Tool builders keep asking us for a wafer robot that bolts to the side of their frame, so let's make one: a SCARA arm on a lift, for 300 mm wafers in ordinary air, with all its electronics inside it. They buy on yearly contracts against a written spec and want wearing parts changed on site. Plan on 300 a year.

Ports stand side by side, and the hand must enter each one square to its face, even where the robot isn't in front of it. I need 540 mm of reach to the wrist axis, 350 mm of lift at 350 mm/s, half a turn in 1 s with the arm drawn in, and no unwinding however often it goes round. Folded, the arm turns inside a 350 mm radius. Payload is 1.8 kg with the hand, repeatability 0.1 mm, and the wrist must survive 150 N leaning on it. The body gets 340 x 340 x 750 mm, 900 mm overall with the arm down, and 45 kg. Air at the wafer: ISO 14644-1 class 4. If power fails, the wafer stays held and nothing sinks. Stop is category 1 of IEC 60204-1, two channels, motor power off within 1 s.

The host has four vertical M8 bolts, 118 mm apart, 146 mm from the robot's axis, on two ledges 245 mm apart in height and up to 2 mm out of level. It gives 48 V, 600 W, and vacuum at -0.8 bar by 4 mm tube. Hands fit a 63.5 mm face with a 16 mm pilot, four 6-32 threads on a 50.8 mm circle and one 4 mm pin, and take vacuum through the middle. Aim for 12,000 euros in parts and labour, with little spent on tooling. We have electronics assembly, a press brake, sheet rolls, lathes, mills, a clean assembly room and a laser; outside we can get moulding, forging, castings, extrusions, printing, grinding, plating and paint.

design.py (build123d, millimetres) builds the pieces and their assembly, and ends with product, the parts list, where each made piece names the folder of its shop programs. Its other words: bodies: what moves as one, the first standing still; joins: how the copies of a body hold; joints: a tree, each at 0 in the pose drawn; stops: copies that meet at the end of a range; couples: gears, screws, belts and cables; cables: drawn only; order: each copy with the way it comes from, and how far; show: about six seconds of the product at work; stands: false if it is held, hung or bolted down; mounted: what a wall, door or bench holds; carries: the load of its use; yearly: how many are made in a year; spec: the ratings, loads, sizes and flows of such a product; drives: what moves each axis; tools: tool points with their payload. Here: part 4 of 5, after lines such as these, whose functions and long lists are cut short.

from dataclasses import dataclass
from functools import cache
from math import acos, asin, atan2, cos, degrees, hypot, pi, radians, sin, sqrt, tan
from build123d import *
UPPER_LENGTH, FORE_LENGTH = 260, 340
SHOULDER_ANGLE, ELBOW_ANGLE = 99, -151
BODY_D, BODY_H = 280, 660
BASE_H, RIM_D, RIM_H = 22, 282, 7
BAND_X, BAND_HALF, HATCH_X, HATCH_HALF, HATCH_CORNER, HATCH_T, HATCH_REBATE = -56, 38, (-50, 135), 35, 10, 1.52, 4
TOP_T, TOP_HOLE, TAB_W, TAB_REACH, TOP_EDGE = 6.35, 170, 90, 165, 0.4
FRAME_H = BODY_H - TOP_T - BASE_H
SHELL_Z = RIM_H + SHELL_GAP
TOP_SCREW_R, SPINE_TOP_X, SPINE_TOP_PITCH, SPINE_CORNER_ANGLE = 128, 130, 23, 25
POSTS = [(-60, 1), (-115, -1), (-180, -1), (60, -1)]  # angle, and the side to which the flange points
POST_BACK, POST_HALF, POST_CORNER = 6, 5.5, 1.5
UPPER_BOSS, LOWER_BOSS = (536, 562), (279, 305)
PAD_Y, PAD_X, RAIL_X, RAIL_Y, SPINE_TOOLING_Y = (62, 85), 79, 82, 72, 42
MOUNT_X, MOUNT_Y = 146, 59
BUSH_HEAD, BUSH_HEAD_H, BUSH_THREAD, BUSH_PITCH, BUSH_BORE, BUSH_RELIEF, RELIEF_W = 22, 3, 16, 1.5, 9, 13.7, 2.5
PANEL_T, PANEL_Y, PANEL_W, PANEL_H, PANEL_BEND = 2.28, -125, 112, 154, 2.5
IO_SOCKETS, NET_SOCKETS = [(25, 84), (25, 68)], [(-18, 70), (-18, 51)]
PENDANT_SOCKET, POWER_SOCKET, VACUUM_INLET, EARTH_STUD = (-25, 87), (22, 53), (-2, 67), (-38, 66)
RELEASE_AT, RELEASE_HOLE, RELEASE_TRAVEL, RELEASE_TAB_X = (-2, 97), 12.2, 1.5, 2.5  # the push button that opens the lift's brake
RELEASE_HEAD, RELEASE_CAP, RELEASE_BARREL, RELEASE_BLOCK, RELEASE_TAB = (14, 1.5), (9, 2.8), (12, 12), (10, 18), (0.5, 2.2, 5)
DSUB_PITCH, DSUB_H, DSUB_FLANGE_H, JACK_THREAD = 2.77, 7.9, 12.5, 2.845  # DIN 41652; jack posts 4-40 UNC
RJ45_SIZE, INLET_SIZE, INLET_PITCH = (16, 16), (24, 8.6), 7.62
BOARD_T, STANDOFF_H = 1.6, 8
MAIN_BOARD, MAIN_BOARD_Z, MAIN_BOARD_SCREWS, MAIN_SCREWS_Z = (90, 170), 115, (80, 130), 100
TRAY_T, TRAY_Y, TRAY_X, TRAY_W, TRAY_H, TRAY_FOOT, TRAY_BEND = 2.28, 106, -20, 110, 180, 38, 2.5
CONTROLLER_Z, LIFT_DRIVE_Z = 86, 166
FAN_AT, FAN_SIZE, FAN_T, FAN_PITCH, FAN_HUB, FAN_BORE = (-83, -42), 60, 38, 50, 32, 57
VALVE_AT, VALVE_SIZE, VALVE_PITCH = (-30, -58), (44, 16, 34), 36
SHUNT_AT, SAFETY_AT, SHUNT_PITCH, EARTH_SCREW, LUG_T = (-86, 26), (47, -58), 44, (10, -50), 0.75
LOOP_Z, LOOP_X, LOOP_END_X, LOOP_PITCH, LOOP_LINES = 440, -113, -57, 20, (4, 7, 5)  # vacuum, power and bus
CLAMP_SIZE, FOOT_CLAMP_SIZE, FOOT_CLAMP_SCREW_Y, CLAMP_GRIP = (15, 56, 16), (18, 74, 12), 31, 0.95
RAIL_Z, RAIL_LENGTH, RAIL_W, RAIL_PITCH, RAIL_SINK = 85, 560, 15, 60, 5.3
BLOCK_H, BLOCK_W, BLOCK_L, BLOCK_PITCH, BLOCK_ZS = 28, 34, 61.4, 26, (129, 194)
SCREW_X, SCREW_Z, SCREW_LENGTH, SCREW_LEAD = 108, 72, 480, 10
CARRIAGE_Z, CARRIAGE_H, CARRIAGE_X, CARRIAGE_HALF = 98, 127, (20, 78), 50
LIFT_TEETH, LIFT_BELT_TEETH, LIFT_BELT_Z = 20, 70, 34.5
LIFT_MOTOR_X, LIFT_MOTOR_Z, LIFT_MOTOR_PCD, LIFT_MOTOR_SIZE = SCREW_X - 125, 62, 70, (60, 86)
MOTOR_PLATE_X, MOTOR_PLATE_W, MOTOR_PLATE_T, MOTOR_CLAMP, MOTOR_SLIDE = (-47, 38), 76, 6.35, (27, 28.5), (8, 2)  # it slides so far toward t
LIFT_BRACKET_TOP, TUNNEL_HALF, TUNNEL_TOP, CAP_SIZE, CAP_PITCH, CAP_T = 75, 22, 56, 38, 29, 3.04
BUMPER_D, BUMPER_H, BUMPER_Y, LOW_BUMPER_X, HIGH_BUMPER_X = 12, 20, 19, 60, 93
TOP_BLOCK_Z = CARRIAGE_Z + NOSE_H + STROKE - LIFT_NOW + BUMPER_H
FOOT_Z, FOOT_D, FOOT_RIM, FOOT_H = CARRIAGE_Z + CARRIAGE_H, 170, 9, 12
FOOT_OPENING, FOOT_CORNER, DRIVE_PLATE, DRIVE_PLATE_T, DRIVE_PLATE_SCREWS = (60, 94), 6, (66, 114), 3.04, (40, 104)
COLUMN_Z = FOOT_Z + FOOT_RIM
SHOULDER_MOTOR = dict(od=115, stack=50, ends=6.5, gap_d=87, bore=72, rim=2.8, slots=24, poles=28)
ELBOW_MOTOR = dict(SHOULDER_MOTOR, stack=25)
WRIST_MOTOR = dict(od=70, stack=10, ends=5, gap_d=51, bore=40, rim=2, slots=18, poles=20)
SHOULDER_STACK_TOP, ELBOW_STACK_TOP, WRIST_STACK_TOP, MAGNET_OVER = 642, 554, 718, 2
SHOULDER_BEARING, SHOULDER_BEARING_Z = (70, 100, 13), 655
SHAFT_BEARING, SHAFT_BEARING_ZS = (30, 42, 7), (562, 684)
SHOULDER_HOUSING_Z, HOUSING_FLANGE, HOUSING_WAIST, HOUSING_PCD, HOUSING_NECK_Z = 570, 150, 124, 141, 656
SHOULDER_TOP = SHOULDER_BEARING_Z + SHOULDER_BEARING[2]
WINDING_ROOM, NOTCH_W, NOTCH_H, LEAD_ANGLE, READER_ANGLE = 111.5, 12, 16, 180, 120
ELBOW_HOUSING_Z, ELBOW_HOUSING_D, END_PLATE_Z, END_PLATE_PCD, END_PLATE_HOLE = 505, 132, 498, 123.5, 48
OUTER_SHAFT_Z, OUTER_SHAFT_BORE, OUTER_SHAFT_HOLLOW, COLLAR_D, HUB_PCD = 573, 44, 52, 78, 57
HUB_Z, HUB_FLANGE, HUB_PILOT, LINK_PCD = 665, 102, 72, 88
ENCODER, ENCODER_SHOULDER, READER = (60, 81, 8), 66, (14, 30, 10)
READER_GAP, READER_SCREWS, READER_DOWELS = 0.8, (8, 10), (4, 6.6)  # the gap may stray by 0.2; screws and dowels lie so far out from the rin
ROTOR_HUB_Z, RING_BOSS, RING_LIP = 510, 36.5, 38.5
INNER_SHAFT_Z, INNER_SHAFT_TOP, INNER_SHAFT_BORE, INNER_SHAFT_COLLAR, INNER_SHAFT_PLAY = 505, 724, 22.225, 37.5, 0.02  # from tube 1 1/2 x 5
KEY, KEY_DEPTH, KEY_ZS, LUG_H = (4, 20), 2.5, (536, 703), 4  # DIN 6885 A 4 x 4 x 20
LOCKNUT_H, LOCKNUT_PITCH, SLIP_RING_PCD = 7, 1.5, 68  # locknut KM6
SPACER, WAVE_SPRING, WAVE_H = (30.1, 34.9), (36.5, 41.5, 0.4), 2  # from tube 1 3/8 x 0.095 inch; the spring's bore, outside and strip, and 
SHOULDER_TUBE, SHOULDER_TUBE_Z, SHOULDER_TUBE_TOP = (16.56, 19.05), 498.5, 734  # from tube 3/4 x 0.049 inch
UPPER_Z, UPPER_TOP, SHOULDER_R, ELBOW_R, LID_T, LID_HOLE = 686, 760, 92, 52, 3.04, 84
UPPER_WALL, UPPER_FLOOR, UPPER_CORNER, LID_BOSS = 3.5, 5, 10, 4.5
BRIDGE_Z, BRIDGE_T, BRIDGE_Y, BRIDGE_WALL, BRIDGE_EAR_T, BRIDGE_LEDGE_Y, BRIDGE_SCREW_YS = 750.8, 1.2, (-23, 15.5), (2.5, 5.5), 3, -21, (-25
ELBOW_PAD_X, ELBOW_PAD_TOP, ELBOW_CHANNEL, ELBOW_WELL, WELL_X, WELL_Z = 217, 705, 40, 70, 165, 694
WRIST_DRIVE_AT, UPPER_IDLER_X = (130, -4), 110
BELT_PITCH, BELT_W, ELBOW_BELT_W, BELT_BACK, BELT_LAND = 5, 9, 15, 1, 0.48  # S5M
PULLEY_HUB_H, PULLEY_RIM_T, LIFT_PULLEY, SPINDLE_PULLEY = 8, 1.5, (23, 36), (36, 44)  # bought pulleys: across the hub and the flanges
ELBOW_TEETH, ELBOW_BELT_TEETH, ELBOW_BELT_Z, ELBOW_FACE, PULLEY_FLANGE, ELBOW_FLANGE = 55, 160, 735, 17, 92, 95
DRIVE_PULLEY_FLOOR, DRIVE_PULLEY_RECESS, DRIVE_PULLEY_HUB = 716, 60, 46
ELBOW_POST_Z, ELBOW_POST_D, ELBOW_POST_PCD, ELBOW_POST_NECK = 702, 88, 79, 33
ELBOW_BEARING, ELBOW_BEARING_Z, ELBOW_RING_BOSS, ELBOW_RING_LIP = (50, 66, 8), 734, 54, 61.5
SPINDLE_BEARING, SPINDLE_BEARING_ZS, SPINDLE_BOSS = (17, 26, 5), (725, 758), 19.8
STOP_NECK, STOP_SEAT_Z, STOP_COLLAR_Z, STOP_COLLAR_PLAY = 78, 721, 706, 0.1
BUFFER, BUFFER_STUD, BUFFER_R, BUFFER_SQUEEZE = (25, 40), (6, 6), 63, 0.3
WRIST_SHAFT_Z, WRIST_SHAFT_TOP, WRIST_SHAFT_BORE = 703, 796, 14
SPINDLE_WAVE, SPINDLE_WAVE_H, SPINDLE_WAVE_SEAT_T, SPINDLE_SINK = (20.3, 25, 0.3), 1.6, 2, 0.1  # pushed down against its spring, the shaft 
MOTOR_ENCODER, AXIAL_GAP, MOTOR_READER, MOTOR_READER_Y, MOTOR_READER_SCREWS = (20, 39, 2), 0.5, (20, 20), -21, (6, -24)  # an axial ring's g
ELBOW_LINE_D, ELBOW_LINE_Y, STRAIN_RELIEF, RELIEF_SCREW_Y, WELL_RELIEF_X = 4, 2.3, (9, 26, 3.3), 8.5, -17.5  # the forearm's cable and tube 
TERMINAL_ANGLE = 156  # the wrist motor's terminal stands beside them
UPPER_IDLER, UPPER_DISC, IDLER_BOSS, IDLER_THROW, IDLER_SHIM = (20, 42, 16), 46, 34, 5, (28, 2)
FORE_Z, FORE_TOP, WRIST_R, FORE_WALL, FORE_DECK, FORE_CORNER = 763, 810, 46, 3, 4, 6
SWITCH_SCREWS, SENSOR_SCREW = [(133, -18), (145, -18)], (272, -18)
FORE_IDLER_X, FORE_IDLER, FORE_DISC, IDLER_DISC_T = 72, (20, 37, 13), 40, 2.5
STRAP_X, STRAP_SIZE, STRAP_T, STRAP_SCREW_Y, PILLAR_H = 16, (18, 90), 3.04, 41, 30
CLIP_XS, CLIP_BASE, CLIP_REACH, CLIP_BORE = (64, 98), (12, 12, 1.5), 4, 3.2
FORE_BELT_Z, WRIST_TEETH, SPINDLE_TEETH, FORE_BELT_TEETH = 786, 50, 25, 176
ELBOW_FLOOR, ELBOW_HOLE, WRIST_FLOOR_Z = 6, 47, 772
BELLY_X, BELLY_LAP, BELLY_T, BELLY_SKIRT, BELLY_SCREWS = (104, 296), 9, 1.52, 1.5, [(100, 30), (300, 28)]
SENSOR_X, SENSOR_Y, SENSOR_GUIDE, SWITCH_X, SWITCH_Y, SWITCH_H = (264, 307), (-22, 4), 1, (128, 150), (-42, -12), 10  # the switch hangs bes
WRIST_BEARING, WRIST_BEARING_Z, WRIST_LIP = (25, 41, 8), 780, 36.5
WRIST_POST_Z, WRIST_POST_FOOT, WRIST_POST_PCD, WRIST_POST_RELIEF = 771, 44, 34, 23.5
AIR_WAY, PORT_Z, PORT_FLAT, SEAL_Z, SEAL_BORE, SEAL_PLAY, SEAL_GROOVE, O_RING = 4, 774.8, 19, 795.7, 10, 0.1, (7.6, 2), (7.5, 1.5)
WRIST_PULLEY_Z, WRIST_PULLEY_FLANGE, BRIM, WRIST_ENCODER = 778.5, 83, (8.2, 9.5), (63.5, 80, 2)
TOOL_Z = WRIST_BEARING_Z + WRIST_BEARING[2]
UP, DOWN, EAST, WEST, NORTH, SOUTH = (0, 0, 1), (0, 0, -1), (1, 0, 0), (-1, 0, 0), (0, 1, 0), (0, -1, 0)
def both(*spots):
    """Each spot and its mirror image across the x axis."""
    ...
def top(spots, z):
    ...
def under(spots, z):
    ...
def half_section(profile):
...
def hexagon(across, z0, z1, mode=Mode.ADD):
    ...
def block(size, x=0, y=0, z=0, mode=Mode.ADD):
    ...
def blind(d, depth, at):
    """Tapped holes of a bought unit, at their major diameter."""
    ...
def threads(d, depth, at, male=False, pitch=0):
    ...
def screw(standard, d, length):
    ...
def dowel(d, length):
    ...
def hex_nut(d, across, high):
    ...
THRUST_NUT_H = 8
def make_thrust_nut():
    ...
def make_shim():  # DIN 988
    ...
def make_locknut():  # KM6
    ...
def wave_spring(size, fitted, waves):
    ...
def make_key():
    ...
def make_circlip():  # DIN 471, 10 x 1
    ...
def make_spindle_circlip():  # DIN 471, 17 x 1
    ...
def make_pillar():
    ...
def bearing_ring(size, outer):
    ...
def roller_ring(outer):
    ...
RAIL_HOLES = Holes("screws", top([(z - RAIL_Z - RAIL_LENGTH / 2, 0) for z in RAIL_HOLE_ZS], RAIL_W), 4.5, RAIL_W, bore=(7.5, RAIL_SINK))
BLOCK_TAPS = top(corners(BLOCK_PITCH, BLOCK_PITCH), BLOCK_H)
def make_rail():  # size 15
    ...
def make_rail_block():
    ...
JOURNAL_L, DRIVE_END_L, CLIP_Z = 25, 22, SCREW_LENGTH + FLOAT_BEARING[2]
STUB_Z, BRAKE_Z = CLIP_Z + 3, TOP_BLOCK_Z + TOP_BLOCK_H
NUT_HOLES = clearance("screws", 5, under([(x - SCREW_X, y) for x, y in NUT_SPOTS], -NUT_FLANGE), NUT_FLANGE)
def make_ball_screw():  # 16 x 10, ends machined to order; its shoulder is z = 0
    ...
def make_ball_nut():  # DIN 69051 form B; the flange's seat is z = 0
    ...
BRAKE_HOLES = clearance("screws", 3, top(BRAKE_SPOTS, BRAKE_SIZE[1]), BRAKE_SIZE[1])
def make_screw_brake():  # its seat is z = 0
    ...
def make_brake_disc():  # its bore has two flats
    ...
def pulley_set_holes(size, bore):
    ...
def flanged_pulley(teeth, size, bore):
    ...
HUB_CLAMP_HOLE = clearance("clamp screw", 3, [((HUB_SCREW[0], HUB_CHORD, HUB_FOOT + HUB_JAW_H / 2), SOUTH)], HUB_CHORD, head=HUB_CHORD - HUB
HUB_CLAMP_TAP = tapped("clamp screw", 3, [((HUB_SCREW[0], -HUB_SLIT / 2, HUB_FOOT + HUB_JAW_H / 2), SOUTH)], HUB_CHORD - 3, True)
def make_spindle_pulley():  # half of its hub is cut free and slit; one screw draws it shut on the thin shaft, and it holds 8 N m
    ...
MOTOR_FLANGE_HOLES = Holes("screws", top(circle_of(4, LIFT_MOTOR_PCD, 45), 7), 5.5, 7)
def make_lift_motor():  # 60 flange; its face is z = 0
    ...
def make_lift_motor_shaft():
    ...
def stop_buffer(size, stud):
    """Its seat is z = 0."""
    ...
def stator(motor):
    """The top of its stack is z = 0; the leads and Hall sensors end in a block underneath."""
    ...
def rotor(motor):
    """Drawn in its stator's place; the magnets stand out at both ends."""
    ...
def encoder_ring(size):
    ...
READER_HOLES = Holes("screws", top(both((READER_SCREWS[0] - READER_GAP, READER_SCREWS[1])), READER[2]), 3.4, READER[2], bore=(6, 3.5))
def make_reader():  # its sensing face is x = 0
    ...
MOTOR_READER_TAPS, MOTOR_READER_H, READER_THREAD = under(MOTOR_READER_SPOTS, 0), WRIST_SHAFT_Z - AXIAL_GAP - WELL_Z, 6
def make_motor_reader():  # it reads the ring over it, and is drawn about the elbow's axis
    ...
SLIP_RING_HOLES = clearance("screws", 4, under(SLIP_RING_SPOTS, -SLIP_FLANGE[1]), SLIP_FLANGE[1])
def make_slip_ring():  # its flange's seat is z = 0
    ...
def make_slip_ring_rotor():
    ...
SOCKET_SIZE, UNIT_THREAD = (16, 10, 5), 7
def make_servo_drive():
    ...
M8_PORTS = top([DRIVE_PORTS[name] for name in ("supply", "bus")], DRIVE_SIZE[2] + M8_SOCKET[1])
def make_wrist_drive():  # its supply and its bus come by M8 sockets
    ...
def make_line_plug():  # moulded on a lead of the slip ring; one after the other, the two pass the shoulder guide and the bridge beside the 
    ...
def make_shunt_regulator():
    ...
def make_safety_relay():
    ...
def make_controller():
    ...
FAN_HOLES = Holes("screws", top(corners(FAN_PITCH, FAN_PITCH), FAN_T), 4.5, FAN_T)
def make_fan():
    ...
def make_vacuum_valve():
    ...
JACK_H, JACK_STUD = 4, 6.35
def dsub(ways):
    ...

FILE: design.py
def make_jack_post():
    with BuildPart() as part:
        hexagon(4.75, 0, JACK_H)
        revolve(half_section([(0, -JACK_STUD), (JACK_THREAD, -JACK_STUD, 0.3), (JACK_THREAD, 0), (0, 0)]), Axis.Z)
        blind(JACK_THREAD, JACK_H - 0.8, top([(0, 0)], JACK_H))
    return part.part


def make_network_socket():  # RJ45
    with BuildPart() as part:
        block((*RJ45_SIZE, 16.5))
        block((11.9, 7, 13), 0, 1.5, 3.5, Mode.SUBTRACT)
        block((4.1, 4, 13), 0, -3.5, 3.5, Mode.SUBTRACT)
    return part.part


def make_power_inlet():  # three poles
    with BuildPart() as part:
        block((*INLET_SIZE, 12))
        block((INLET_SIZE[0] - 2, INLET_SIZE[1] - 2, 8), z=4, mode=Mode.SUBTRACT)
        for k in (-1, 0, 1):
            block((1, 1, 6), INLET_PITCH * k, 0, 4)
    return part.part


BULKHEAD_L = 18


def make_vacuum_inlet():  # push-in bulkhead union for 4 mm tube; its flange's seat is z = 0
    with BuildPart() as part:
        revolve(half_section([(0, -BULKHEAD_L), (8, -BULKHEAD_L, 0.5), (8, 0), (9.8, 0), (9.8, 8, 0.6), (6, 8), (6, 9), (8, 9), (8, 10), (0, 10)]), Axis.Z)
        hexagon(11, 0, 3.5)
        cut(disc(2.5), -BULKHEAD_L, 10)
        cut(disc(4.2), -2, 10)
    return part.part


RELEASE_CAP_Z, RELEASE_DEPTH = RELEASE_HEAD[1] + 0.3 - RELEASE_CAP[1], RELEASE_BLOCK[1] + RELEASE_TAB[2]


def make_brake_release():  # its head's seat is z = 0
    (head, high), (barrel, threaded), (inner, deep), room, floor = RELEASE_HEAD, RELEASE_BARREL, RELEASE_BLOCK, RELEASE_CAP[0] + 0.2, RELEASE_CAP_Z - RELEASE_TRAVEL - 0.1
    with BuildPart() as part:
        revolve(half_section([(0, -deep), (inner, -deep), (inner, -threaded), (barrel, -threaded), (barrel, 0), (head, 0), (head, high, 0.8), (room, high), (room, floor), (0, floor)]), Axis.Z)
        for s in (1, -1):
            block(RELEASE_TAB, s * RELEASE_TAB_X, 0, -RELEASE_DEPTH)
    return part.part


def make_brake_release_button():
    d, high = RELEASE_CAP
    return turned([(0, RELEASE_CAP_Z), (d, RELEASE_CAP_Z), (d, RELEASE_CAP_Z + high, 0.25), (0, RELEASE_CAP_Z + high)])


SENSOR_TOP, WRIST_RING_Z = FORE_TOP - FORE_DECK + SENSOR_GUIDE, TOOL_Z + BRIM[1]
SENSOR_H = SENSOR_TOP - WRIST_RING_Z - WRIST_ENCODER[2] - AXIAL_GAP
SWITCH_TAPS, SENSOR_TAP = top(SWITCH_SCREWS, 0), top([SENSOR_SCREW], 0)


def hung_box(xs, ys, high, taps, thread):
    """A unit that hangs under the forearm's deck, in the forearm's own x and y."""
    with BuildPart() as part:
        with BuildSketch():
            with Locations((sum(xs) / 2, sum(ys) / 2)):
                RectangleRounded(xs[1] - xs[0], ys[1] - ys[0], 2)
        extrude(amount=-high)
        chamfer(part.edges().group_by(Axis.Z)[0], 1)
        blind(3, thread, taps)
    return part.part


NIPPLE_L = 9.5


def make_nipple():  # M3, with a barb for 4 mm tube; its seat is z = 0
    with BuildPart() as part:
        revolve(half_section([(0, -3), (3, -3, 0.3), (3, 0), (2.6, 0), (2.6, NIPPLE_L - 3), (3.2, NIPPLE_L - 3), (2.2, NIPPLE_L), (0, NIPPLE_L)]), Axis.Z)
        hexagon(4.5, 0, 2.5)
        cut(disc(1.5), -3, NIPPLE_L)
    return part.part


def make_cable_clip():  # its adhesive face is z = 0, and the cable runs along x
    with BuildPart() as part:
        raised(rounded(*CLIP_BASE[:2], 1), 0, CLIP_BASE[2])
        with BuildSketch(Plane.YZ):
            RectangleRounded(CLIP_BORE + 3, CLIP_REACH + CLIP_BORE / 2 + 1, 1, align=(Align.CENTER, Align.MIN))
            with Locations((0, CLIP_REACH)):
                Circle(CLIP_BORE / 2, mode=Mode.SUBTRACT)
                Rectangle(0.6 * CLIP_BORE, CLIP_BORE, align=(Align.CENTER, Align.MIN), mode=Mode.SUBTRACT)
        extrude(amount=CLIP_BASE[0] / 4, both=True)
    return part.part


def make_o_ring():
    with BuildPart() as part:
        Torus(sum(O_RING) / 2, O_RING[1] / 2)
    return part.part


LUGS, SLEEVE = {3: (3.2, 5.7, 5), 4: (4.3, 8, 7)}, (4.3, 10)  # hole, ring, and where the sleeve begins


def lug(size):
    """A crimped ring terminal; its lead leaves along x."""
    hole, ring, neck = LUGS[size]
    with BuildPart() as part:
        with BuildSketch():
            Circle(ring / 2)
            span(0, neck + 3, 3.4)
            Circle(hole / 2, mode=Mode.SUBTRACT)
        extrude(amount=LUG_T)
        with BuildSketch(Plane((neck, 0, SLEEVE[0] / 2), z_dir=EAST)):
            Circle(SLEEVE[0] / 2)
        extrude(amount=SLEEVE[1])
    return part.part


# ==== Where each piece stands

def up(z):
    return Pos(0, 0, z)


def facing(at, way, x_dir=None):
    return Plane(at, x_dir=x_dir, z_dir=way).location


def seats(place, *sets, down=0):
    """Where the heads of screws bear in a piece's holes."""
    return [place * mouth * up(-holes.bore[1] - down) for holes in sets for mouth in mouths(holes)]


FLIP = Rot(180, 0, 0)
UPPER = Rot(0, 0, SHOULDER_ANGLE)
ELBOW = UPPER * Pos(UPPER_LENGTH, 0, 0)
FORE = ELBOW * Rot(0, 0, ELBOW_ANGLE)
WRIST = FORE * Pos(FORE_LENGTH, 0, 0)
INNER = UPPER * Rot(0, 0, meshing(elbow_wheels(UPPER_IDLER_Y), ELBOW_ANGLE, 2))
SPINDLE = FORE * Rot(0, 0, meshing(fore_wheels(FORE_IDLER_Y), 0, 1))
SCREW = Pos(SCREW_X, 0, 0)
MOTOR = Pos(LIFT_MOTOR_X, 0, LIFT_MOTOR_Z)

TOP_PLATE_AT, PANEL_AT = up(BODY_H - TOP_T), Pos(0, PANEL_Y, BASE_H)
TRAY_AT = Pos(TRAY_X, TRAY_Y, BASE_H) * Rot(0, 0, 180)
MAIN_BOARD_AT = facing((0, PANEL_Y + STANDOFF_H, MAIN_BOARD_Z), NORTH, WEST)
CONTROLLER_AT, LIFT_DRIVE_AT = (facing((TRAY_X, TRAY_Y - TRAY_T, z), SOUTH, EAST) for z in (CONTROLLER_Z, LIFT_DRIVE_Z))
ELBOW_DRIVE_AT, SHOULDER_DRIVE_AT = (up(FOOT_Z) * at for at in FOOT_DRIVES)
DRIVE_PLATE_AT, HATCH_AT = up(FOOT_Z - DRIVE_PLATE_T), up(HATCH_REBATE - HATCH_T)
ARM_DRIVE_AT = UPPER * Pos(*WRIST_DRIVE_AT, UPPER_Z + UPPER_FLOOR)
FAN_PLACE, VALVE_PLACE, SHUNT_PLACE, SAFETY_PLACE = (Pos(*spot, BASE_H) for spot in (FAN_AT, VALVE_AT, SHUNT_AT, SAFETY_AT))
FOOT_CLAMP_AT = Pos(LOOP_END_X - FOOT_CLAMP_SIZE[0] / 2, 0, FOOT_Z - FOOT_CLAMP_SIZE[2])
BRAKE_AT, BRIDGE_AT, SPINDLE_PULLEY_AT = SCREW * up(BRAKE_Z), UPPER * up(BRIDGE_Z), SPINDLE * up(SPINDLE_PULLEY_Z)
LOOP_CLAMP_AT = Pos(POST_BACK - TOP_SCREW_R, 0, LOOP_Z - CLAMP_SIZE[2] / 2)
BEARING_CAP_AT = SCREW * up(TUNNEL_TOP - CAP_T)
SCREW_PULLEY_AT = SCREW * up(LIFT_BELT_Z + BELT_W / 2)
MOTOR_SHAFT_AT = MOTOR * Rot(0, 0, meshing(LIFT_WHEELS, 0, 1))
MOTOR_PULLEY_AT = MOTOR_SHAFT_AT * up(LIFT_BELT_Z + BELT_W / 2 - LIFT_MOTOR_Z) * FLIP
LID_AT, OUTER_CLAMP_AT = UPPER * up(UPPER_TOP - LID_T), FORE * up(OUTER_CLAMP_Z)
LOOSE_FLANGE_AT, STOP_COLLAR_AT = FORE * up(LOOSE_FLANGE_Z), ELBOW * up(STOP_COLLAR_Z)
TERMINAL_AT = ELBOW * Rot(0, 0, TERMINAL_ANGLE - 180)
BELLY_AT, DECK_AT, TOP_COVER_AT = FORE * up(FORE_Z + BELLY_REBATE - BELLY_T), FORE * up(FORE_TOP - FORE_DECK), FORE * up(FORE_TOP)
PILLAR_TOP = FORE_Z + ELBOW_FLOOR + PILLAR_H
LINE_Z, FAR_WALL = PILLAR_TOP + BOARD_T + 2.2, FORE * Rot(0, 0, -degrees(asin((ELBOW_R - WRIST_R) / FORE_LENGTH))) * Pos(0, ELBOW_R - FORE_WALL, 0)
STRAP_AT, ARM_BOARD_AT = FORE * Pos(STRAP_X, 0, PILLAR_TOP), FORE * ARM_BOARD_PLACE * up(PILLAR_TOP)
WELL_LINE_Z, STRAP_LINE_Z = WELL_Z + STRAIN_RELIEF[2], PILLAR_TOP + STRAP_T + STRAIN_RELIEF[2]
RELIEFS = [ELBOW * Pos(WELL_RELIEF_X, 0, WELL_LINE_Z), FORE * Pos(STRAP_X, 0, STRAP_LINE_Z)]
DRIVE_PLACES = [LIFT_DRIVE_AT, SHOULDER_DRIVE_AT, ELBOW_DRIVE_AT, ARM_DRIVE_AT]
SUPPLY_PLUG_AT, BUS_PLUG_AT = (ARM_DRIVE_AT * Pos(*mouth) for mouth, _ in M8_PORTS)
EARTH_LUG_AT, BOND_LUG_AT = Pos(*EARTH_SCREW, BASE_H) * Rot(0, 0, -90), STRAP_AT * Pos(0, STRAP_SCREW_Y, STRAP_T) * Rot(0, 0, -90)
UPPER_IDLER_AT, FORE_IDLER_AT = UPPER * Pos(UPPER_IDLER_X, UPPER_IDLER_POST[1], UPPER_IDLER_Z), FORE * Pos(FORE_IDLER_X, FORE_IDLER_POST[1], FORE_IDLER_Z)
NIPPLE_AT = WRIST * facing((-PORT_FLAT, 0, PORT_Z), WEST, NORTH)
READERS = [Rot(0, 0, READER_ANGLE) * Pos(ENCODER[1] / 2 + READER_GAP, 0, z) for z in (WEB_TOP, END_PLATE_TOP)]


def on_panel(spot, depth, way=SOUTH):
    return facing((spot[0], PANEL_Y + depth, spot[1]), way, EAST)


PLACES = {
    "Post": [Rot(0, 0, a) * Pos(TOP_SCREW_R, 0, BASE_H + FRAME_H / 2) * Rot(0 if s > 0 else 180, 0, 0) for a, s in POSTS],
    "Levelling bush": [Pos(x, y, UPPER_BOSS[1] - BUSH_HEAD_H) for x, y in both((MOUNT_X, MOUNT_Y))],
    "Idler shim": [at * up(-IDLER_SHIM[1]) for at in (UPPER_IDLER_AT, FORE_IDLER_AT)],
    "Rail": [facing((RAIL_X, y, RAIL_Z + RAIL_LENGTH / 2), WEST, UP) for y in (-RAIL_Y, RAIL_Y)],
    "Rail block": [facing((RAIL_X, y, z), WEST, UP) for y in (-RAIL_Y, RAIL_Y) for z in BLOCK_ZS],
    "Thrust inner ring": [SCREW * up(TUNNEL_TOP + k * THRUST_BEARING[2]) for k in (1, 0)],
    "Thrust outer ring": [SCREW * up(TUNNEL_TOP + k * THRUST_BEARING[2]) for k in (1, 0)],
    "Bumper": seats(up(BASE_H), LOW_BUMPER_HOLES) + seats(up(TOP_BLOCK_Z), HIGH_BUMPER_HOLES),
    "Shaft bearing inner ring": [INNER * up(z) for z in SHAFT_BEARING_ZS],
    "Shaft bearing outer ring": [up(z) for z in SHAFT_BEARING_ZS],
    "Spindle bearing inner ring": [SPINDLE * up(z) for z in SPINDLE_BEARING_ZS],
    "Spindle bearing outer ring": [ELBOW * up(z) for z in SPINDLE_BEARING_ZS],
    "Encoder ring": [UPPER * up(OUTER_SHAFT_Z), INNER * up(ROTOR_HUB_Z)],
    "Encoder reader": READERS,
    "Key": [INNER * facing((SHAFT_D / 2 - KEY_DEPTH, 0, z), EAST, UP) for z in KEY_ZS],
    "Servo drive": DRIVE_PLACES[:3],
    "Elbow buffer": [STOP_COLLAR_AT * facing(at, -Vector(way)) for at, way in BUFFER_SEATS],
    "Strain relief": [at * half for at in RELIEFS for half in (FLIP, Location())],
    "Motor plate washer": [Pos(x, y, LIFT_MOTOR_Z) for x, y in both(MOTOR_CLAMP)],
    "Pillar": [FORE * Pos(x, y, FORE_Z + ELBOW_FLOOR) for x, y in PILLAR_SPOTS],
    "Cable clip": [FAR_WALL * facing((x, 0, LINE_Z), SOUTH, EAST) for x in CLIP_XS],
    "Board standoff": [on_panel(spot, 0, NORTH) for spot in BOARD_SCREW_SPOTS],
    "IO socket": [on_panel(spot, STANDOFF_H) for spot in IO_SOCKETS],
    "Jack post": [on_panel(spot, 0) for spot in JACK_SPOTS],
    "Network socket": [on_panel(spot, STANDOFF_H) for spot in NET_SOCKETS],
}

# Diameter, length, places, and the piece that each is pressed into
DOWELS = {
    "Spine dowel": (6, 20, seats(up(BASE_H), SPINE_FOOT_DOWELS, down=10), "Spine"),
    "Bracket dowel": (5, 14, seats(up(BASE_H), SPINE_SEAT_DOWELS, down=7), "Spine"),
    "Foot dowel": (5, 16, seats(up(CARRIAGE_Z), CARRIAGE_DOWELS, down=7), "Carriage"),
    "Link dowel": (4, 10, seats(UPPER * up(HUB_Z), HUB_DOWEL_HOLE, down=6), "Shoulder hub"),
    "Column dowel": (3, 10, seats(up(COLUMN_Z), COLUMN_DOWEL_HOLES, down=6.5), "Column"),
    "Shoulder reader dowel": (3, 8, seats(up(ELBOW_HOUSING_Z), ELBOW_READER_DOWELS, down=5), "Elbow housing"),
    "Elbow reader dowel": (3, 8, seats(up(END_PLATE_Z), END_READER_DOWELS, down=5), "End plate"),
    "Striker dowel": (4, 12, seats(FORE * up(ELBOW_BEARING_Z), PULLEY_STRIKER_HOLES, down=8.4), "Elbow pulley"),
    "Forearm dowel": (4, 12, seats(FORE * up(ELBOW_BEARING_Z), PULLEY_DOWEL_HOLE, down=6), "Elbow pulley"),
}

CAP, BUTTON, FLAT, SET = "ISO4762", "ISO7380", "ISO10642", "ISO4026"
SEAM_SEATS = seats(up(SHELL_Z), shell_holes("front"))[:3] + seats(up(SHELL_Z), shell_holes("rear"))[:3]
DECK_SEATS, SHUNT_SEATS = seats(FORE * up(FORE_Z), FORE_DECK_HOLES), seats(up(0), BASE_SHUNT_HOLES)

# Standard, thread, length and places. All but the screws of covers, boards and earth lugs go in with medium threadlocker.
SCREWS = {
    "Spine foot screw": (CAP, 6, 25, seats(up(0), BASE_SPINE_HOLES)),
    "Post foot screw": (CAP, 4, 25, seats(up(0), BASE_POST_HOLES)),
    "Spine top screw": (BUTTON, 6, 16, seats(TOP_PLATE_AT, TOP_SPINE_HOLES)),
    "Top plate screw": (BUTTON, 4, 16, seats(TOP_PLATE_AT, TOP_SMALL_HOLES)),
    "Seam screw": (BUTTON, 3, 6, SEAM_SEATS),
    "Lap screw": (BUTTON, 3, 8, seats(up(SHELL_Z), shell_holes("side"))),
    "Bracket bolt": (CAP, 8, 30, seats(up(BASE_H), SPINE_BOLT_HOLES)),
    "Bush set screw": (SET, 4, 12, seats(up(UPPER_BOSS[1]), BUSH_LOCK_HOLES)),
    "Panel screw": (CAP, 4, 8, seats(PANEL_AT, PANEL_FOOT_HOLES)),
    "Board screw": (BUTTON, 3, 6, [on_panel(spot, STANDOFF_H + BOARD_T, NORTH) for spot in BOARD_SCREW_SPOTS]),
    "Tray screw": (CAP, 4, 8, seats(TRAY_AT, TRAY_FOOT_HOLES)),
    "Tray unit screw": (CAP, 3, 8, seats(TRAY_AT, TRAY_UNIT_HOLES)),
    "Fan screw": (CAP, 4, 45, seats(FAN_PLACE, FAN_HOLES)[1::2]),
    "Valve screw": (CAP, 3, 12, seats(up(0), BASE_VALVE_HOLES)),
    "Shunt screw": (CAP, 3, 12, SHUNT_SEATS[:2]),
    "Safety relay screw": (CAP, 3, 12, SHUNT_SEATS[2:]),
    "Earth screw": (CAP, 4, 6, [EARTH_LUG_AT * up(LUG_T)]),
    "Belt cover screw": (BUTTON, 3, 6, seats(HATCH_AT, HATCH_HOLES)),
    "Loop clamp screw": (BUTTON, 4, 10, seats(LOOP_CLAMP_AT, CLAMP_HOLE)),
    "Rail screw": (CAP, 4, 16, [seat for at in PLACES["Rail"] for seat in seats(at, RAIL_HOLES)]),
    "Lift bracket screw": (CAP, 5, 20, seats(up(0), BASE_LIFT_HOLES)),
    "Bearing cap screw": (CAP, 4, 10, seats(BEARING_CAP_AT, CAP_HOLES)),
    "Lift motor screw": (CAP, 5, 12, seats(MOTOR, MOTOR_FLANGE_HOLES)),
    "Motor plate screw": (CAP, 5, 16, [at * up(1) for at in PLACES["Motor plate washer"]]),
    "Brake screw": (CAP, 3, 30, seats(BRAKE_AT, BRAKE_HOLES)),
    "Top block screw": (CAP, 4, 16, seats(up(TOP_BLOCK_Z), EAR_HOLES)),
    "Screw pulley set screw": (SET, 4, 6, seats(SCREW_PULLEY_AT, pulley_set_holes(LIFT_PULLEY, 10), down=1)),
    "Motor pulley set screw": (SET, 4, 5, seats(MOTOR_PULLEY_AT, pulley_set_holes(LIFT_PULLEY, 14))),
    "Block screw": (CAP, 4, 16, seats(up(CARRIAGE_Z), CARRIAGE_BLOCK_HOLES)),
    "Ball nut screw": (BUTTON, 5, 20, seats(SCREW * up(CARRIAGE_Z), NUT_HOLES)),
    "Column foot screw": (CAP, 6, 25, seats(up(FOOT_Z), FOOT_HOLES)),
    "Foot drive screw": (CAP, 3, 8, seats(DRIVE_PLATE_AT, PLATE_DRIVE_HOLES)),
    "Drive plate screw": (CAP, 4, 12, seats(DRIVE_PLATE_AT, PLATE_FOOT_HOLES)),
    "Foot clamp screw": (CAP, 4, 20, seats(FOOT_CLAMP_AT, FOOT_CLAMP_HOLES)),
    "Lower column screw": (CAP, 3, 12, seats(up(FOOT_Z), FOOT_COLUMN_HOLES)),
    "Upper column screw": (CAP, 3, 10, seats(up(SHOULDER_HOUSING_Z), HOUSING_COLUMN_HOLES)),
    "Shoulder clamp screw": (CAP, 4, 12, seats(up(SHOULDER_TOP), SHOULDER_CLAMP_HOLES)),
    "Housing screw": (CAP, 4, 16, seats(up(ELBOW_HOUSING_Z), ELBOW_FLANGE_HOLES)),
    "Shoulder reader screw": (CAP, 3, 12, seats(READERS[0], READER_HOLES)),
    "Elbow reader screw": (CAP, 3, 12, seats(READERS[1], READER_HOLES)),
    "End plate screw": (CAP, 4, 16, seats(up(END_PLATE_Z), END_PLATE_HOLES)),
    "Slip ring screw": (CAP, 4, 12, seats(up(END_PLATE_Z), SLIP_RING_HOLES)),
    "Hub screw": (CAP, 5, 25, seats(UPPER * up(HUB_Z), HUB_HOLES)),
    "Link screw": (CAP, 5, 16, seats(UPPER * up(UPPER_Z), UPPER_HUB_HOLES)),
    "Wrist drive screw": (FLAT, 3, 10, seats(UPPER * up(UPPER_Z), UPPER_DRIVE_HOLES)),
    "Elbow post screw": (CAP, 4, 20, seats(UPPER * up(UPPER_Z), UPPER_POST_HOLES)),
    "Inner clamp screw": (CAP, 3, 8, seats(ELBOW * up(ELBOW_BEARING_TOP), INNER_CLAMP_HOLES)),

    "Bridge screw": (BUTTON, 3, 8, seats(BRIDGE_AT, BRIDGE_HOLES)),
    "Motor reader screw": (FLAT, 3, 12, seats(UPPER * up(UPPER_Z), UPPER_READER_HOLES)),
    "Upper idler screw": (FLAT, 5, 30, seats(UPPER_IDLER_AT, eccentric_holes(UPPER_IDLER)[0])),
    "Lid screw": (FLAT, 3, 10, seats(LID_AT, LID_HOLES)),
    "Spindle clamp screw": (CAP, 3, 16, seats(SPINDLE_PULLEY_AT, HUB_CLAMP_HOLE)),
    "Well relief screw": (FLAT, 3, 12, seats(RELIEFS[0], RELIEF_HOLES)),
    "Strap relief screw": (FLAT, 3, 10, seats(RELIEFS[1], RELIEF_HOLES)),
    "Elbow flange screw": (BUTTON, 3, 6, seats(LOOSE_FLANGE_AT, LOOSE_FLANGE_HOLES)),
    "Outer clamp screw": (FLAT, 3, 10, seats(OUTER_CLAMP_AT, OUTER_CLAMP_HOLES)),
    "Forearm screw": (FLAT, 4, 16, seats(FORE * up(FORE_Z), FORE_PULLEY_HOLES)),
    "Wrist reader screw": (FLAT, 3, 8, DECK_SEATS[2:]),
    "Fore idler screw": (FLAT, 5, 25, seats(FORE_IDLER_AT, eccentric_holes(FORE_IDLER)[0])),
    "Deck screw": (FLAT, 3, 10, DECK_SEATS[:2]),
    "Belly screw": (BUTTON, 3, 6, seats(BELLY_AT, BELLY_HOLES)),
    "Strap screw": (BUTTON, 3, 8, [BOND_LUG_AT * up(LUG_T), seats(STRAP_AT, STRAP_HOLES)[1]]),
    "Pillar screw": (BUTTON, 3, 6, [ARM_BOARD_AT * Pos(x, y, BOARD_T) for x, y in ARM_BOARD_SPOTS]),
    "Wrist post screw": (FLAT, 3, 8, seats(FORE * up(FORE_Z), FORE_WRIST_HOLES)),
    "Flange screw": (CAP, 3, 20, seats(WRIST * up(TOOL_Z), FLANGE_HOLES)),
    "Top cover screw": (CAP, 2.5, 5, seats(TOP_COVER_AT, TOP_COVER_HOLES)),
}
PLACES |= {name: row[2] for name, row in DOWELS.items()} | {name: row[3] for name, row in SCREWS.items()}


def copies(name, piece):
    return [at * piece for at in PLACES[name]]


def screws(name):
    return copies(name, screw(*SCREWS[name][:3]))


def dowels(name):
    return copies(name, dowel(*DOWELS[name][:2]))


if __name__ == "__main__":
    assembly = Compound(children=[
        Location() * make_base_plate(),  # Base plate-1
        HATCH_AT * make_belt_cover(),  # Belt cover-1
        up(BASE_H) * make_spine(),  # Spine-1
        TOP_PLATE_AT * make_top_plate(),  # Top plate-1
        *copies("Post", make_post()),  # Post
        up(SHELL_Z) * make_front_panel(),  # Front panel-1
        up(SHELL_Z) * make_side_shell(),  # Side shell-1
        up(SHELL_Z) * make_rear_shell(),  # Rear shell-1
        up(UPPER_BOSS[1]) * make_upper_bracket(),  # Upper bracket-1
        up(LOWER_BOSS[1]) * make_lower_bracket(),  # Lower bracket-1
        *copies("Levelling bush", make_levelling_bush()),  # Levelling bush
        PANEL_AT * make_connector_panel(),  # Connector panel-1
        MAIN_BOARD_AT * make_interface_board(),  # Interface board-1
        *copies("Board standoff", turned([(3, 0), (4.2, 0), (4.2, STANDOFF_H), (3, STANDOFF_H)])),  # Board standoff
        *copies("IO socket", dsub(15)),  # IO socket
        on_panel(PENDANT_SOCKET, STANDOFF_H) * dsub(9),  # Stop socket-1
        *copies("Jack post", make_jack_post()),  # Jack post
        *copies("Network socket", make_network_socket()),  # Network socket
        on_panel(POWER_SOCKET, STANDOFF_H) * make_power_inlet(),  # Power inlet-1
        on_panel(VACUUM_INLET, 0) * make_vacuum_inlet(),  # Vacuum inlet-1
        on_panel(VACUUM_INLET, PANEL_T, NORTH) * hex_nut(8, 11, 2.5),  # Vacuum inlet nut-1
        on_panel(RELEASE_AT, 0) * make_brake_release(),  # Brake release-1
        on_panel(RELEASE_AT, 0) * make_brake_release_button(),  # Brake release button-1
        on_panel(RELEASE_AT, PANEL_T, NORTH) * hex_nut(RELEASE_BARREL[0], 14, 3),  # Brake release nut-1
        on_panel(EARTH_STUD, PANEL_T) * turned([(0, 0), (4, 0), (4, 12, 0.48), (0, 12)]),  # Earth stud-1
        on_panel(EARTH_STUD, 0) * turned([(4.3, 0), (9, 0), (9, 0.8), (4.3, 0.8)]),  # Earth washer-1
        on_panel(EARTH_STUD, -0.8) * hex_nut(4, 7, 3.2),  # Earth nut-1
        TRAY_AT * make_electronics_tray(),  # Electronics tray-1
        CONTROLLER_AT * make_controller(),  # Controller-1
        *copies("Servo drive", make_servo_drive()),  # Servo drive
        SHUNT_PLACE * make_shunt_regulator(),  # Shunt regulator-1
        SAFETY_PLACE * make_safety_relay(),  # Safety relay-1
        EARTH_LUG_AT * lug(4),  # Earth lug-1
        FAN_PLACE * make_fan(),  # Fan-1
        VALVE_PLACE * make_vacuum_valve(),  # Vacuum valve-1
        LOOP_CLAMP_AT * make_loop_clamp(),  # Loop clamp-1

        *copies("Rail", make_rail()),  # Rail
        *copies("Rail block", make_rail_block()),  # Rail block
        up(CARRIAGE_Z) * make_carriage(),  # Carriage-1
        up(BASE_H) * make_lift_bracket(),  # Lift bracket-1
        BEARING_CAP_AT * make_bearing_cap(),  # Bearing cap-1
        up(TOP_BLOCK_Z) * make_top_block(),  # Top block-1
        *copies("Bumper", stop_buffer((BUMPER_D, BUMPER_H), (4, 8))),  # Bumper
        SCREW * up(SCREW_Z) * make_ball_screw(),  # Ball screw-1
        SCREW * up(CARRIAGE_Z) * make_ball_nut(),  # Ball nut-1
        *copies("Thrust inner ring", bearing_ring(THRUST_BEARING, False)),  # Thrust inner ring
        *copies("Thrust outer ring", bearing_ring(THRUST_BEARING, True)),  # Thrust outer ring
        SCREW * up(TUNNEL_TOP - THRUST_NUT_H) * make_thrust_nut(),  # Thrust nut-1
        SCREW * up(SCREW_Z + SCREW_LENGTH) * bearing_ring(FLOAT_BEARING, False),  # Top bearing inner ring-1
        SCREW * up(SCREW_Z + SCREW_LENGTH) * bearing_ring(FLOAT_BEARING, True),  # Top bearing outer ring-1
        SCREW * up(SCREW_Z + CLIP_Z) * make_circlip(),  # Circlip-1
        SCREW_PULLEY_AT * flanged_pulley(LIFT_TEETH, LIFT_PULLEY, 10),  # Screw pulley-1
        MOTOR_PULLEY_AT * flanged_pulley(LIFT_TEETH, LIFT_PULLEY, 14),  # Motor pulley-1
        MOTOR * make_lift_motor(),  # Lift motor-1
        up(MOTOR_PLATE_Z) * make_motor_plate(),  # Motor plate-1
        *copies("Motor plate washer", flat_ring(5.3, 10, 1)),  # Motor plate washer
        BRAKE_AT * make_screw_brake(),  # Screw brake-1
        BRAKE_AT * make_brake_disc(),  # Brake disc-1
        MOTOR_SHAFT_AT * make_lift_motor_shaft(),  # Lift motor shaft-1
        up(LIFT_BELT_Z) * belt(LIFT_WHEELS, LIFT_BELT_TEETH, 0),  # Lift belt-1

        up(FOOT_Z) * make_column_foot(),  # Column foot-1
        DRIVE_PLATE_AT * make_drive_plate(),  # Drive plate-1
        FOOT_CLAMP_AT * make_foot_clamp(),  # Foot clamp-1
        up(COLUMN_Z) * make_column(),  # Column-1
        up(SHOULDER_HOUSING_Z) * make_shoulder_housing(),  # Shoulder housing-1
        up(SHOULDER_TOP) * make_shoulder_clamp_ring(),  # Shoulder clamp ring-1
        up(SHOULDER_BEARING_Z) * roller_ring(True),  # Shoulder bearing outer ring-1
        up(SHOULDER_BEARING_Z) * roller_ring(False),  # Shoulder bearing inner ring-1
        up(SHOULDER_STACK_TOP) * stator(SHOULDER_MOTOR),  # Shoulder stator-1
        up(SHOULDER_STACK_TOP) * rotor(SHOULDER_MOTOR),  # Shoulder rotor-1
        UPPER * up(OUTER_SHAFT_Z) * make_outer_shaft(),  # Outer shaft-1
        UPPER * up(HUB_Z) * make_shoulder_hub(),  # Shoulder hub-1
        up(ELBOW_HOUSING_Z) * make_elbow_housing(),  # Elbow housing-1
        up(ELBOW_STACK_TOP) * stator(ELBOW_MOTOR),  # Elbow stator-1
        up(ELBOW_STACK_TOP) * rotor(ELBOW_MOTOR),  # Elbow rotor-1
        INNER * up(INNER_SHAFT_Z) * make_inner_shaft(),  # Inner shaft-1
        INNER * up(ROTOR_HUB_Z) * make_rotor_hub(),  # Rotor hub-1
        INNER * up(SPACER_Z) * make_bearing_spacer(),  # Bearing spacer-1
        UPPER * up(WAVE_Z) * wave_spring(WAVE_SPRING, WAVE_H, 4),  # Wave spring-1
        *copies("Shaft bearing inner ring", bearing_ring(SHAFT_BEARING, False)),  # Shaft bearing inner ring
        *copies("Shaft bearing outer ring", bearing_ring(SHAFT_BEARING, True)),  # Shaft bearing outer ring
        *copies("Key", make_key()),  # Key
        INNER * up(DRIVE_PULLEY_FLOOR) * make_locknut(),  # Locknut-1
        *copies("Encoder ring", encoder_ring(ENCODER)),  # Encoder ring
        *copies("Encoder reader", make_reader()),  # Encoder reader
        up(END_PLATE_Z) * make_end_plate(),  # End plate-1
        up(END_PLATE_Z) * make_slip_ring(),  # Slip ring-1
        UPPER * up(END_PLATE_Z) * make_slip_ring_rotor(),  # Slip ring rotor-1
        UPPER * up(SHOULDER_TUBE_Z) * make_shoulder_guide(),  # Shoulder guide-1

        UPPER * up(UPPER_Z) * make_upper_link(),  # Upper link-1
        LID_AT * make_lid(),  # Lid-1
        BRIDGE_AT * make_line_bridge(),  # Line bridge-1
        ARM_DRIVE_AT * make_wrist_drive(),  # Wrist drive-1
        SUPPLY_PLUG_AT * make_line_plug(),  # Supply plug-1
        BUS_PLUG_AT * make_line_plug(),  # Bus plug-1
        ELBOW * up(ELBOW_GUIDE_Z) * make_elbow_guide(),  # Elbow guide-1
        *copies("Strain relief", make_strain_relief()),  # Strain relief
        INNER * up(HUB_TOP) * make_drive_pulley(),  # Drive pulley-1
        UPPER * up(ELBOW_BELT_Z) * belt(elbow_wheels(UPPER_IDLER_Y), ELBOW_BELT_TEETH, ELBOW_ANGLE, ELBOW_BELT_W),  # Elbow belt-1
        UPPER_IDLER_AT * make_upper_eccentric(),  # Upper eccentric-1
        UPPER_IDLER_AT * bearing_ring(UPPER_IDLER, False),  # Upper idler inner ring-1
        UPPER_IDLER_AT * bearing_ring(UPPER_IDLER, True),  # Upper idler outer ring-1
        *copies("Idler shim", make_shim()),  # Idler shim
        ELBOW * up(ELBOW_POST_Z) * make_elbow_post(),  # Elbow post-1
        ELBOW * up(ELBOW_BEARING_Z) * bearing_ring(ELBOW_BEARING, False),  # Elbow bearing inner ring-1
        FORE * up(ELBOW_BEARING_Z) * bearing_ring(ELBOW_BEARING, True),  # Elbow bearing outer ring-1
        ELBOW * up(ELBOW_BEARING_TOP) * make_inner_clamp_ring(),  # Inner clamp ring-1
        OUTER_CLAMP_AT * make_outer_clamp_ring(),  # Outer clamp ring-1
        FORE * up(ELBOW_BEARING_Z) * make_elbow_pulley(),  # Elbow pulley-1
        LOOSE_FLANGE_AT * make_elbow_flange(),  # Elbow flange-1
        STOP_COLLAR_AT * make_stop_collar(),  # Stop collar-1
        *copies("Elbow buffer", stop_buffer(BUFFER, BUFFER_STUD)),  # Elbow buffer
        TERMINAL_AT * up(WRIST_STACK_TOP) * stator(WRIST_MOTOR),  # Wrist stator-1
        SPINDLE * up(WRIST_STACK_TOP) * rotor(WRIST_MOTOR),  # Wrist rotor-1
        SPINDLE * up(WRIST_SHAFT_Z) * make_wrist_shaft(),  # Wrist shaft-1
        SPINDLE * up(WRIST_SHAFT_Z) * encoder_ring(MOTOR_ENCODER),  # Motor encoder ring-1
        ELBOW * up(WELL_Z) * make_motor_reader(),  # Motor reader-1
        *copies("Spindle bearing inner ring", bearing_ring(SPINDLE_BEARING, False)),  # Spindle bearing inner ring
        *copies("Spindle bearing outer ring", bearing_ring(SPINDLE_BEARING, True)),  # Spindle bearing outer ring

        FORE * up(FORE_Z) * make_forearm(),  # Forearm-1
        BELLY_AT * make_belly_cover(),  # Belly cover-1
        TOP_COVER_AT * make_top_cover(),  # Top cover-1
        SPINDLE * up(FORE_Z) * make_spindle_spacer(),  # Spindle spacer-1
        SPINDLE * up(SPINDLE_WAVE_Z) * wave_spring(SPINDLE_WAVE, SPINDLE_WAVE_H, 3),  # Spindle wave spring-1
        SPINDLE_PULLEY_AT * make_spindle_pulley(),  # Spindle pulley-1
        SPINDLE * up(SPINDLE_CLIP_Z) * make_spindle_circlip(),  # Spindle circlip-1
        FORE * up(FORE_BELT_Z) * belt(fore_wheels(FORE_IDLER_Y), FORE_BELT_TEETH, 0),  # Wrist belt-1
        FORE_IDLER_AT * make_fore_eccentric(),  # Fore eccentric-1
        FORE_IDLER_AT * bearing_ring(FORE_IDLER, False),  # Fore idler inner ring-1
        FORE_IDLER_AT * bearing_ring(FORE_IDLER, True),  # Fore idler outer ring-1
        *copies("Pillar", make_pillar()),  # Pillar
        STRAP_AT * make_cable_strap(),  # Cable strap-1
        *copies("Cable clip", make_cable_clip()),  # Cable clip
        BOND_LUG_AT * lug(3),  # Bond lug-1
        ARM_BOARD_AT * make_forearm_board(),  # Forearm board-1
        DECK_AT * hung_box(SWITCH_X, SWITCH_Y, SWITCH_H, SWITCH_TAPS, UNIT_THREAD),  # Vacuum switch-1
        FORE * up(SENSOR_TOP) * hung_box(SENSOR_X, SENSOR_Y, SENSOR_H, SENSOR_TAP, READER_THREAD),  # Wrist reader-1
        WRIST * up(WRIST_POST_Z) * make_wrist_post(),  # Wrist post-1
        WRIST * up(WRIST_BEARING_Z) * bearing_ring(WRIST_BEARING, False),  # Wrist bearing inner ring-1
        WRIST * up(WRIST_BEARING_Z) * bearing_ring(WRIST_BEARING, True),  # Wrist bearing outer ring-1
        WRIST * up(TOOL_Z) * hex_nut(WRIST_BEARING[0], 30, 4),  # Wrist nut-1
        NIPPLE_AT * make_nipple(),  # Vacuum nipple-1
        WRIST * up(SEAL_Z) * make_o_ring(),  # Wrist seal-1
        WRIST * up(WRIST_PULLEY_Z) * make_wrist_pulley(),  # Wrist pulley-1
        WRIST * up(WRIST_RING_Z) * encoder_ring(WRIST_ENCODER),  # Wrist encoder ring-1
        WRIST * up(TOOL_Z) * make_wrist_flange(),  # Wrist flange-1

        *dowels("Spine dowel"),  # Spine dowel
        *dowels("Bracket dowel"),  # Bracket dowel
        *dowels("Foot dowel"),  # Foot dowel
        *dowels("Link dowel"),  # Link dowel
        *dowels("Column dowel"),  # Column dowel
        *dowels("Shoulder reader dowel"),  # Shoulder reader dowel
        *dowels("Elbow reader dowel"),  # Elbow reader dowel
        *dowels("Striker dowel"),  # Striker dowel
        *dowels("Forearm dowel"),  # Forearm dowel
        *screws("Spine foot screw"),  # Spine foot screw
        *screws("Post foot screw"),  # Post foot screw
        *screws("Spine top screw"),  # Spine top screw
        *screws("Top plate screw"),  # Top plate screw
        *screws("Seam screw"),  # Seam screw
        *screws("Lap screw"),  # Lap screw
        *screws("Bracket bolt"),  # Bracket bolt
        *screws("Bush set screw"),  # Bush set screw
        *screws("Panel screw"),  # Panel screw
        *screws("Board screw"),  # Board screw
        *screws("Tray screw"),  # Tray screw
        *screws("Tray unit screw"),  # Tray unit screw
        *screws("Fan screw"),  # Fan screw
        *screws("Valve screw"),  # Valve screw
        *screws("Shunt screw"),  # Shunt screw
        *screws("Safety relay screw"),  # Safety relay screw
        *screws("Earth screw"),  # Earth screw
        *screws("Belt cover screw"),  # Belt cover screw
        *screws("Loop clamp screw"),  # Loop clamp screw
        *screws("Rail screw"),  # Rail screw
        *screws("Lift bracket screw"),  # Lift bracket screw
        *screws("Bearing cap screw"),  # Bearing cap screw
        *screws("Lift motor screw"),  # Lift motor screw
        *screws("Motor plate screw"),  # Motor plate screw
        *screws("Brake screw"),  # Brake screw
        *screws("Top block screw"),  # Top block screw
        *screws("Screw pulley set screw"),  # Screw pulley set screw
        *screws("Motor pulley set screw"),  # Motor pulley set screw
        *screws("Block screw"),  # Block screw
        *screws("Ball nut screw"),  # Ball nut screw
        *screws("Column foot screw"),  # Column foot screw
        *screws("Foot drive screw"),  # Foot drive screw
        *screws("Drive plate screw"),  # Drive plate screw
        *screws("Foot clamp screw"),  # Foot clamp screw
        *screws("Lower column screw"),  # Lower column screw
        *screws("Upper column screw"),  # Upper column screw
        *screws("Shoulder clamp screw"),  # Shoulder clamp screw
        *screws("Housing screw"),  # Housing screw
        *screws("Shoulder reader screw"),  # Shoulder reader screw
        *screws("Elbow reader screw"),  # Elbow reader screw
        *screws("End plate screw"),  # End plate screw
        *screws("Slip ring screw"),  # Slip ring screw
        *screws("Hub screw"),  # Hub screw
        *screws("Link screw"),  # Link screw
        *screws("Wrist drive screw"),  # Wrist drive screw
        *screws("Elbow post screw"),  # Elbow post screw
        *screws("Inner clamp screw"),  # Inner clamp screw
        *screws("Bridge screw"),  # Bridge screw
        *screws("Motor reader screw"),  # Motor reader screw
        *screws("Upper idler screw"),  # Upper idler screw
        *screws("Lid screw"),  # Lid screw
        *screws("Spindle clamp screw"),  # Spindle clamp screw
        *screws("Well relief screw"),  # Well relief screw
        *screws("Strap relief screw"),  # Strap relief screw
        *screws("Elbow flange screw"),  # Elbow flange screw
        *screws("Outer clamp screw"),  # Outer clamp screw
        *screws("Forearm screw"),  # Forearm screw
        *screws("Wrist reader screw"),  # Wrist reader screw
        *screws("Fore idler screw"),  # Fore idler screw
        *screws("Deck screw"),  # Deck screw
        *screws("Belly screw"),  # Belly screw
        *screws("Strap screw"),  # Strap screw
        *screws("Pillar screw"),  # Pillar screw
        *screws("Wrist post screw"),  # Wrist post screw
        *screws("Flange screw"),  # Flange screw
        *screws("Top cover screw"),  # Top cover screw
    ])


# ==== The product

def every(*names):
    """All copies of each piece; a name with its number stands for itself."""
    return [copy for name in names for copy in ([name] if name[-1].isdigit() else [f"{name}-{k + 1}" for k in range(len(PLACES.get(name, [0])))])]


def xyz(place, *point):
    return [round(v, 3) for v in (place * Pos(*point)).position]


def way_of(place, way=UP):
    return [round(v, 5) for v in (place * Pos(*way)).position - place.position]


PLATE, STRONG_PLATE, SHEET, STAINLESS, FREE_CUTTING = "aluminium 6061-T6", "aluminium 7075-T6", "aluminium 5052-H32", "stainless steel 304", "stainless steel 303"
CLEAR_ANODISED, NICKEL, HARD_ANODISED, BRIGHT = "#c9cec6 anodised aluminium", "#b8b2a2 satin nickel", "#2b2b2d anodised aluminium", "aluminium"
MADE = {
    "Base plate": (PLATE, CLEAR_ANODISED), "Spine": ("aluminium A356", "#e4e5e6 paint"), "Top plate": (PLATE, NICKEL), "Post": ("aluminium 6063-T6", BRIGHT),
    "Front panel": (SHEET, "#30353d paint"), "Side shell": (SHEET, CLEAR_ANODISED), "Rear shell": (SHEET, CLEAR_ANODISED),
    "Upper bracket": (PLATE, NICKEL), "Lower bracket": (PLATE, "#e4e5e6 anodised aluminium"), "Levelling bush": (FREE_CUTTING, "stainless steel"),
    "Connector panel": (STAINLESS, "stainless steel"), "Interface board": ("FR4", "green"), "Electronics tray": (SHEET, BRIGHT), "Loop clamp": ("PA12", "white plastic"),
    "Carriage": (PLATE, BRIGHT), "Lift bracket": (PLATE, BRIGHT), "Bearing cap": (STAINLESS, "stainless steel"), "Top block": (PLATE, BRIGHT),
    "Column foot": (PLATE, BRIGHT), "Column": (PLATE, "#c4b48c nickel"), "Shoulder housing": (PLATE, BRIGHT), "Shoulder clamp ring": (STAINLESS, "stainless steel"),
    "Outer shaft": (PLATE, BRIGHT), "Shoulder hub": (PLATE, BRIGHT), "Elbow housing": (PLATE, BRIGHT), "Inner shaft": (FREE_CUTTING, "stainless steel"),
    "Rotor hub": (PLATE, BRIGHT), "End plate": (PLATE, BRIGHT),
    "Upper link": (PLATE, CLEAR_ANODISED), "Lid": (PLATE, NICKEL), "Drive pulley": (PLATE, HARD_ANODISED), "Fore eccentric": (PLATE, BRIGHT), "Elbow post": (PLATE, BRIGHT),
    "Inner clamp ring": (STAINLESS, "stainless steel"), "Outer clamp ring": (STRONG_PLATE, HARD_ANODISED), "Elbow pulley": (PLATE, HARD_ANODISED), "Wrist shaft": (FREE_CUTTING, "stainless steel"),
    "Forearm": (PLATE, CLEAR_ANODISED), "Belly cover": (SHEET, CLEAR_ANODISED), "Top cover": (SHEET, CLEAR_ANODISED), "Spindle spacer": (FREE_CUTTING, "stainless steel"), "Cable strap": (SHEET, CLEAR_ANODISED),
    "Forearm board": ("FR4", "green"), "Wrist post": (FREE_CUTTING, "stainless steel"), "Wrist pulley": (PLATE, HARD_ANODISED), "Wrist flange": (PLATE, HARD_ANODISED),
    "Upper eccentric": (PLATE, BRIGHT), "Drive plate": (PLATE, BRIGHT), "Belt cover": (SHEET, CLEAR_ANODISED),
    "Motor plate": (STAINLESS, "stainless steel"), "Foot clamp": ("PA12", "white plastic"), "Bearing spacer": (PLATE, BRIGHT), "Shoulder guide": (PLATE, BRIGHT),
    "Line bridge": ("PA12", "white plastic"), "Elbow guide": (STAINLESS, "stainless steel"),
    "Elbow flange": (STAINLESS, "stainless steel"), "Stop collar": (STRONG_PLATE, HARD_ANODISED), "Strain relief": ("PA12", "white plastic"),
}
pieces = {name: {"folder": name.lower().replace(" ", "_"), "material": material, "finish": finish} for name, (material, finish) in MADE.items()}
pieces["Levelling bush"]["threads"] = threads(BUSH_THREAD, 21.5, top([(0, 0)], -2.5), True)
pieces["Inner shaft"]["threads"] = threads(SHAFT_D, INNER_SHAFT_TOP - DRIVE_PULLEY_FLOOR - 0.5, top([(0, 0)], INNER_SHAFT_TOP - INNER_SHAFT_Z), True, LOCKNUT_PITCH)
pieces["Wrist post"]["threads"] = threads(WRIST_BEARING[0], WRIST_THREAD_TOP - TOOL_Z - 0.5, top([(0, 0)], WRIST_THREAD_TOP - WRIST_POST_Z), True, 1)
pieces["Upper bracket"]["threads"] = threads(BUSH_THREAD, BUSH_HOLES.thread, BUSH_HOLES.at)


def unit(name, material, finish, grams, tapped_holes=None):
    return {"bought": name, "material": material, "finish": finish, "grams": grams} | ({"threads": tapped_holes} if tapped_holes else {})


def rings(piece, name, inner, outer):
    return {f"{piece} {ring} ring": unit(name, "bearing steel", "ground steel", grams) for ring, grams in (("inner", inner), ("outer", outer))}


def frameless(piece, name, stator_grams, rotor_grams):
    return {f"{piece} stator": unit(name, "laminated silicon steel and potted copper", "copper", stator_grams), f"{piece} rotor": unit(name, "steel ring with neodymium magnets", "nickel", rotor_grams)}

def timing_belt(teeth, grams, width=BELT_W):
    return unit(f"timing belt S5M round-tooth 5 mm, {width} wide, endless, {teeth * BELT_PITCH} long, {teeth} teeth", "rubber", "black rubber", grams) | {"flexible": True}


RAIL_NAME, SCREW_NAME = f"profile rail and carriage 15, standard, {RAIL_LENGTH} long, 11.4 kN", f"ball screw and nut 16 x {SCREW_LEAD}, thread {SCREW_LENGTH} long, 10.8 kN"
MOTOR_NAME = "brushless servo motor 60 flange, 48 V 200 W, 0.64 N m, 3000 rpm, with multi-turn absolute encoder"
BRAKE_NAME = "spring-applied holding brake 42 x 24, 1 N m, 24 V 7 W, bore 8 with two flats"
SLIP_NAME = "slip ring with rotary union, 4 x 10 A, field bus and one vacuum passage, with plugged leads, M8 on the rotor's"
RELEASE_NAME = "panel push button 12 mm, momentary, flush, 2 A"
pieces |= {
    "Rail": unit(RAIL_NAME, "bearing steel", "ground steel", 810),
    "Rail block": unit(RAIL_NAME, "bearing steel", "ground steel", 180, threads(4, 5, BLOCK_TAPS)),
    "Ball screw": unit(SCREW_NAME, "bearing steel", "bright steel", 730, threads(12, 10, under([(0, 0)], -JOURNAL_L), True, 1)),
    "Ball nut": unit(SCREW_NAME, "bearing steel", "grey steel", 241),
    **rings("Thrust", "angular contact ball bearing 7001, 12 x 28 x 8", 9, 12),
    "Thrust nut": unit("lock nut for ball screw supports M12x1, 19 across flats, 8 high, with set screw", "steel", "blackened steel", 10, threads(12, THRUST_NUT_H, under([(0, 0)], 0), pitch=1)),
    **rings("Top bearing", "deep groove ball bearing 6000, 10 x 26 x 8", 8, 11),
    "Circlip": unit("shaft circlip DIN 471 10 x 1, groove 9.6 x 1.1", "spring steel", "blackened spring steel", 0.4) | {"flexible": True},
    "Screw pulley": unit("timing pulley S5M, zero backlash, 20 teeth, 9 mm belt, bore 10", "aluminium", BRIGHT, 34, threads(4, 6.5, pulley_set_holes(LIFT_PULLEY, 10).at)),
    "Motor pulley": unit("timing pulley S5M, zero backlash, 20 teeth, 9 mm belt, bore 14", "aluminium", BRIGHT, 29, threads(4, 4.5, pulley_set_holes(LIFT_PULLEY, 14).at)),
    "Spindle pulley": unit("timing pulley S5M, zero backlash, 25 teeth, 9 mm belt, two flanges, clamp hub, bore 17 with counterbore 26 x 4", "aluminium", HARD_ANODISED, 49, threads(3, 11, HUB_CLAMP_TAP.at)),
    "Spindle circlip": unit("shaft circlip DIN 471 17 x 1, groove 16.2 x 1.1", "spring steel", "blackened spring steel", 0.8) | {"flexible": True},
    "Spindle wave spring": unit("wave spring washer 20.3 x 25 x 0.3, 2.6 free, 45 N at 1.6", "spring steel", "blackened spring steel", 0.4) | {"flexible": True},
    "Screw brake": unit(BRAKE_NAME, "steel", "zinc steel", 190), "Brake disc": unit(BRAKE_NAME, "steel", "blackened steel", 14), "Motor plate washer": {"bought": "ISO7089 M5"},
    "Lift motor": unit(MOTOR_NAME, "aluminium and steel", "black paint", 880), "Lift motor shaft": unit(MOTOR_NAME, "steel", "bright steel", 66),
    "Lift belt": timing_belt(LIFT_BELT_TEETH, 11), "Elbow belt": timing_belt(ELBOW_BELT_TEETH, 42, ELBOW_BELT_W), "Wrist belt": timing_belt(FORE_BELT_TEETH, 27),
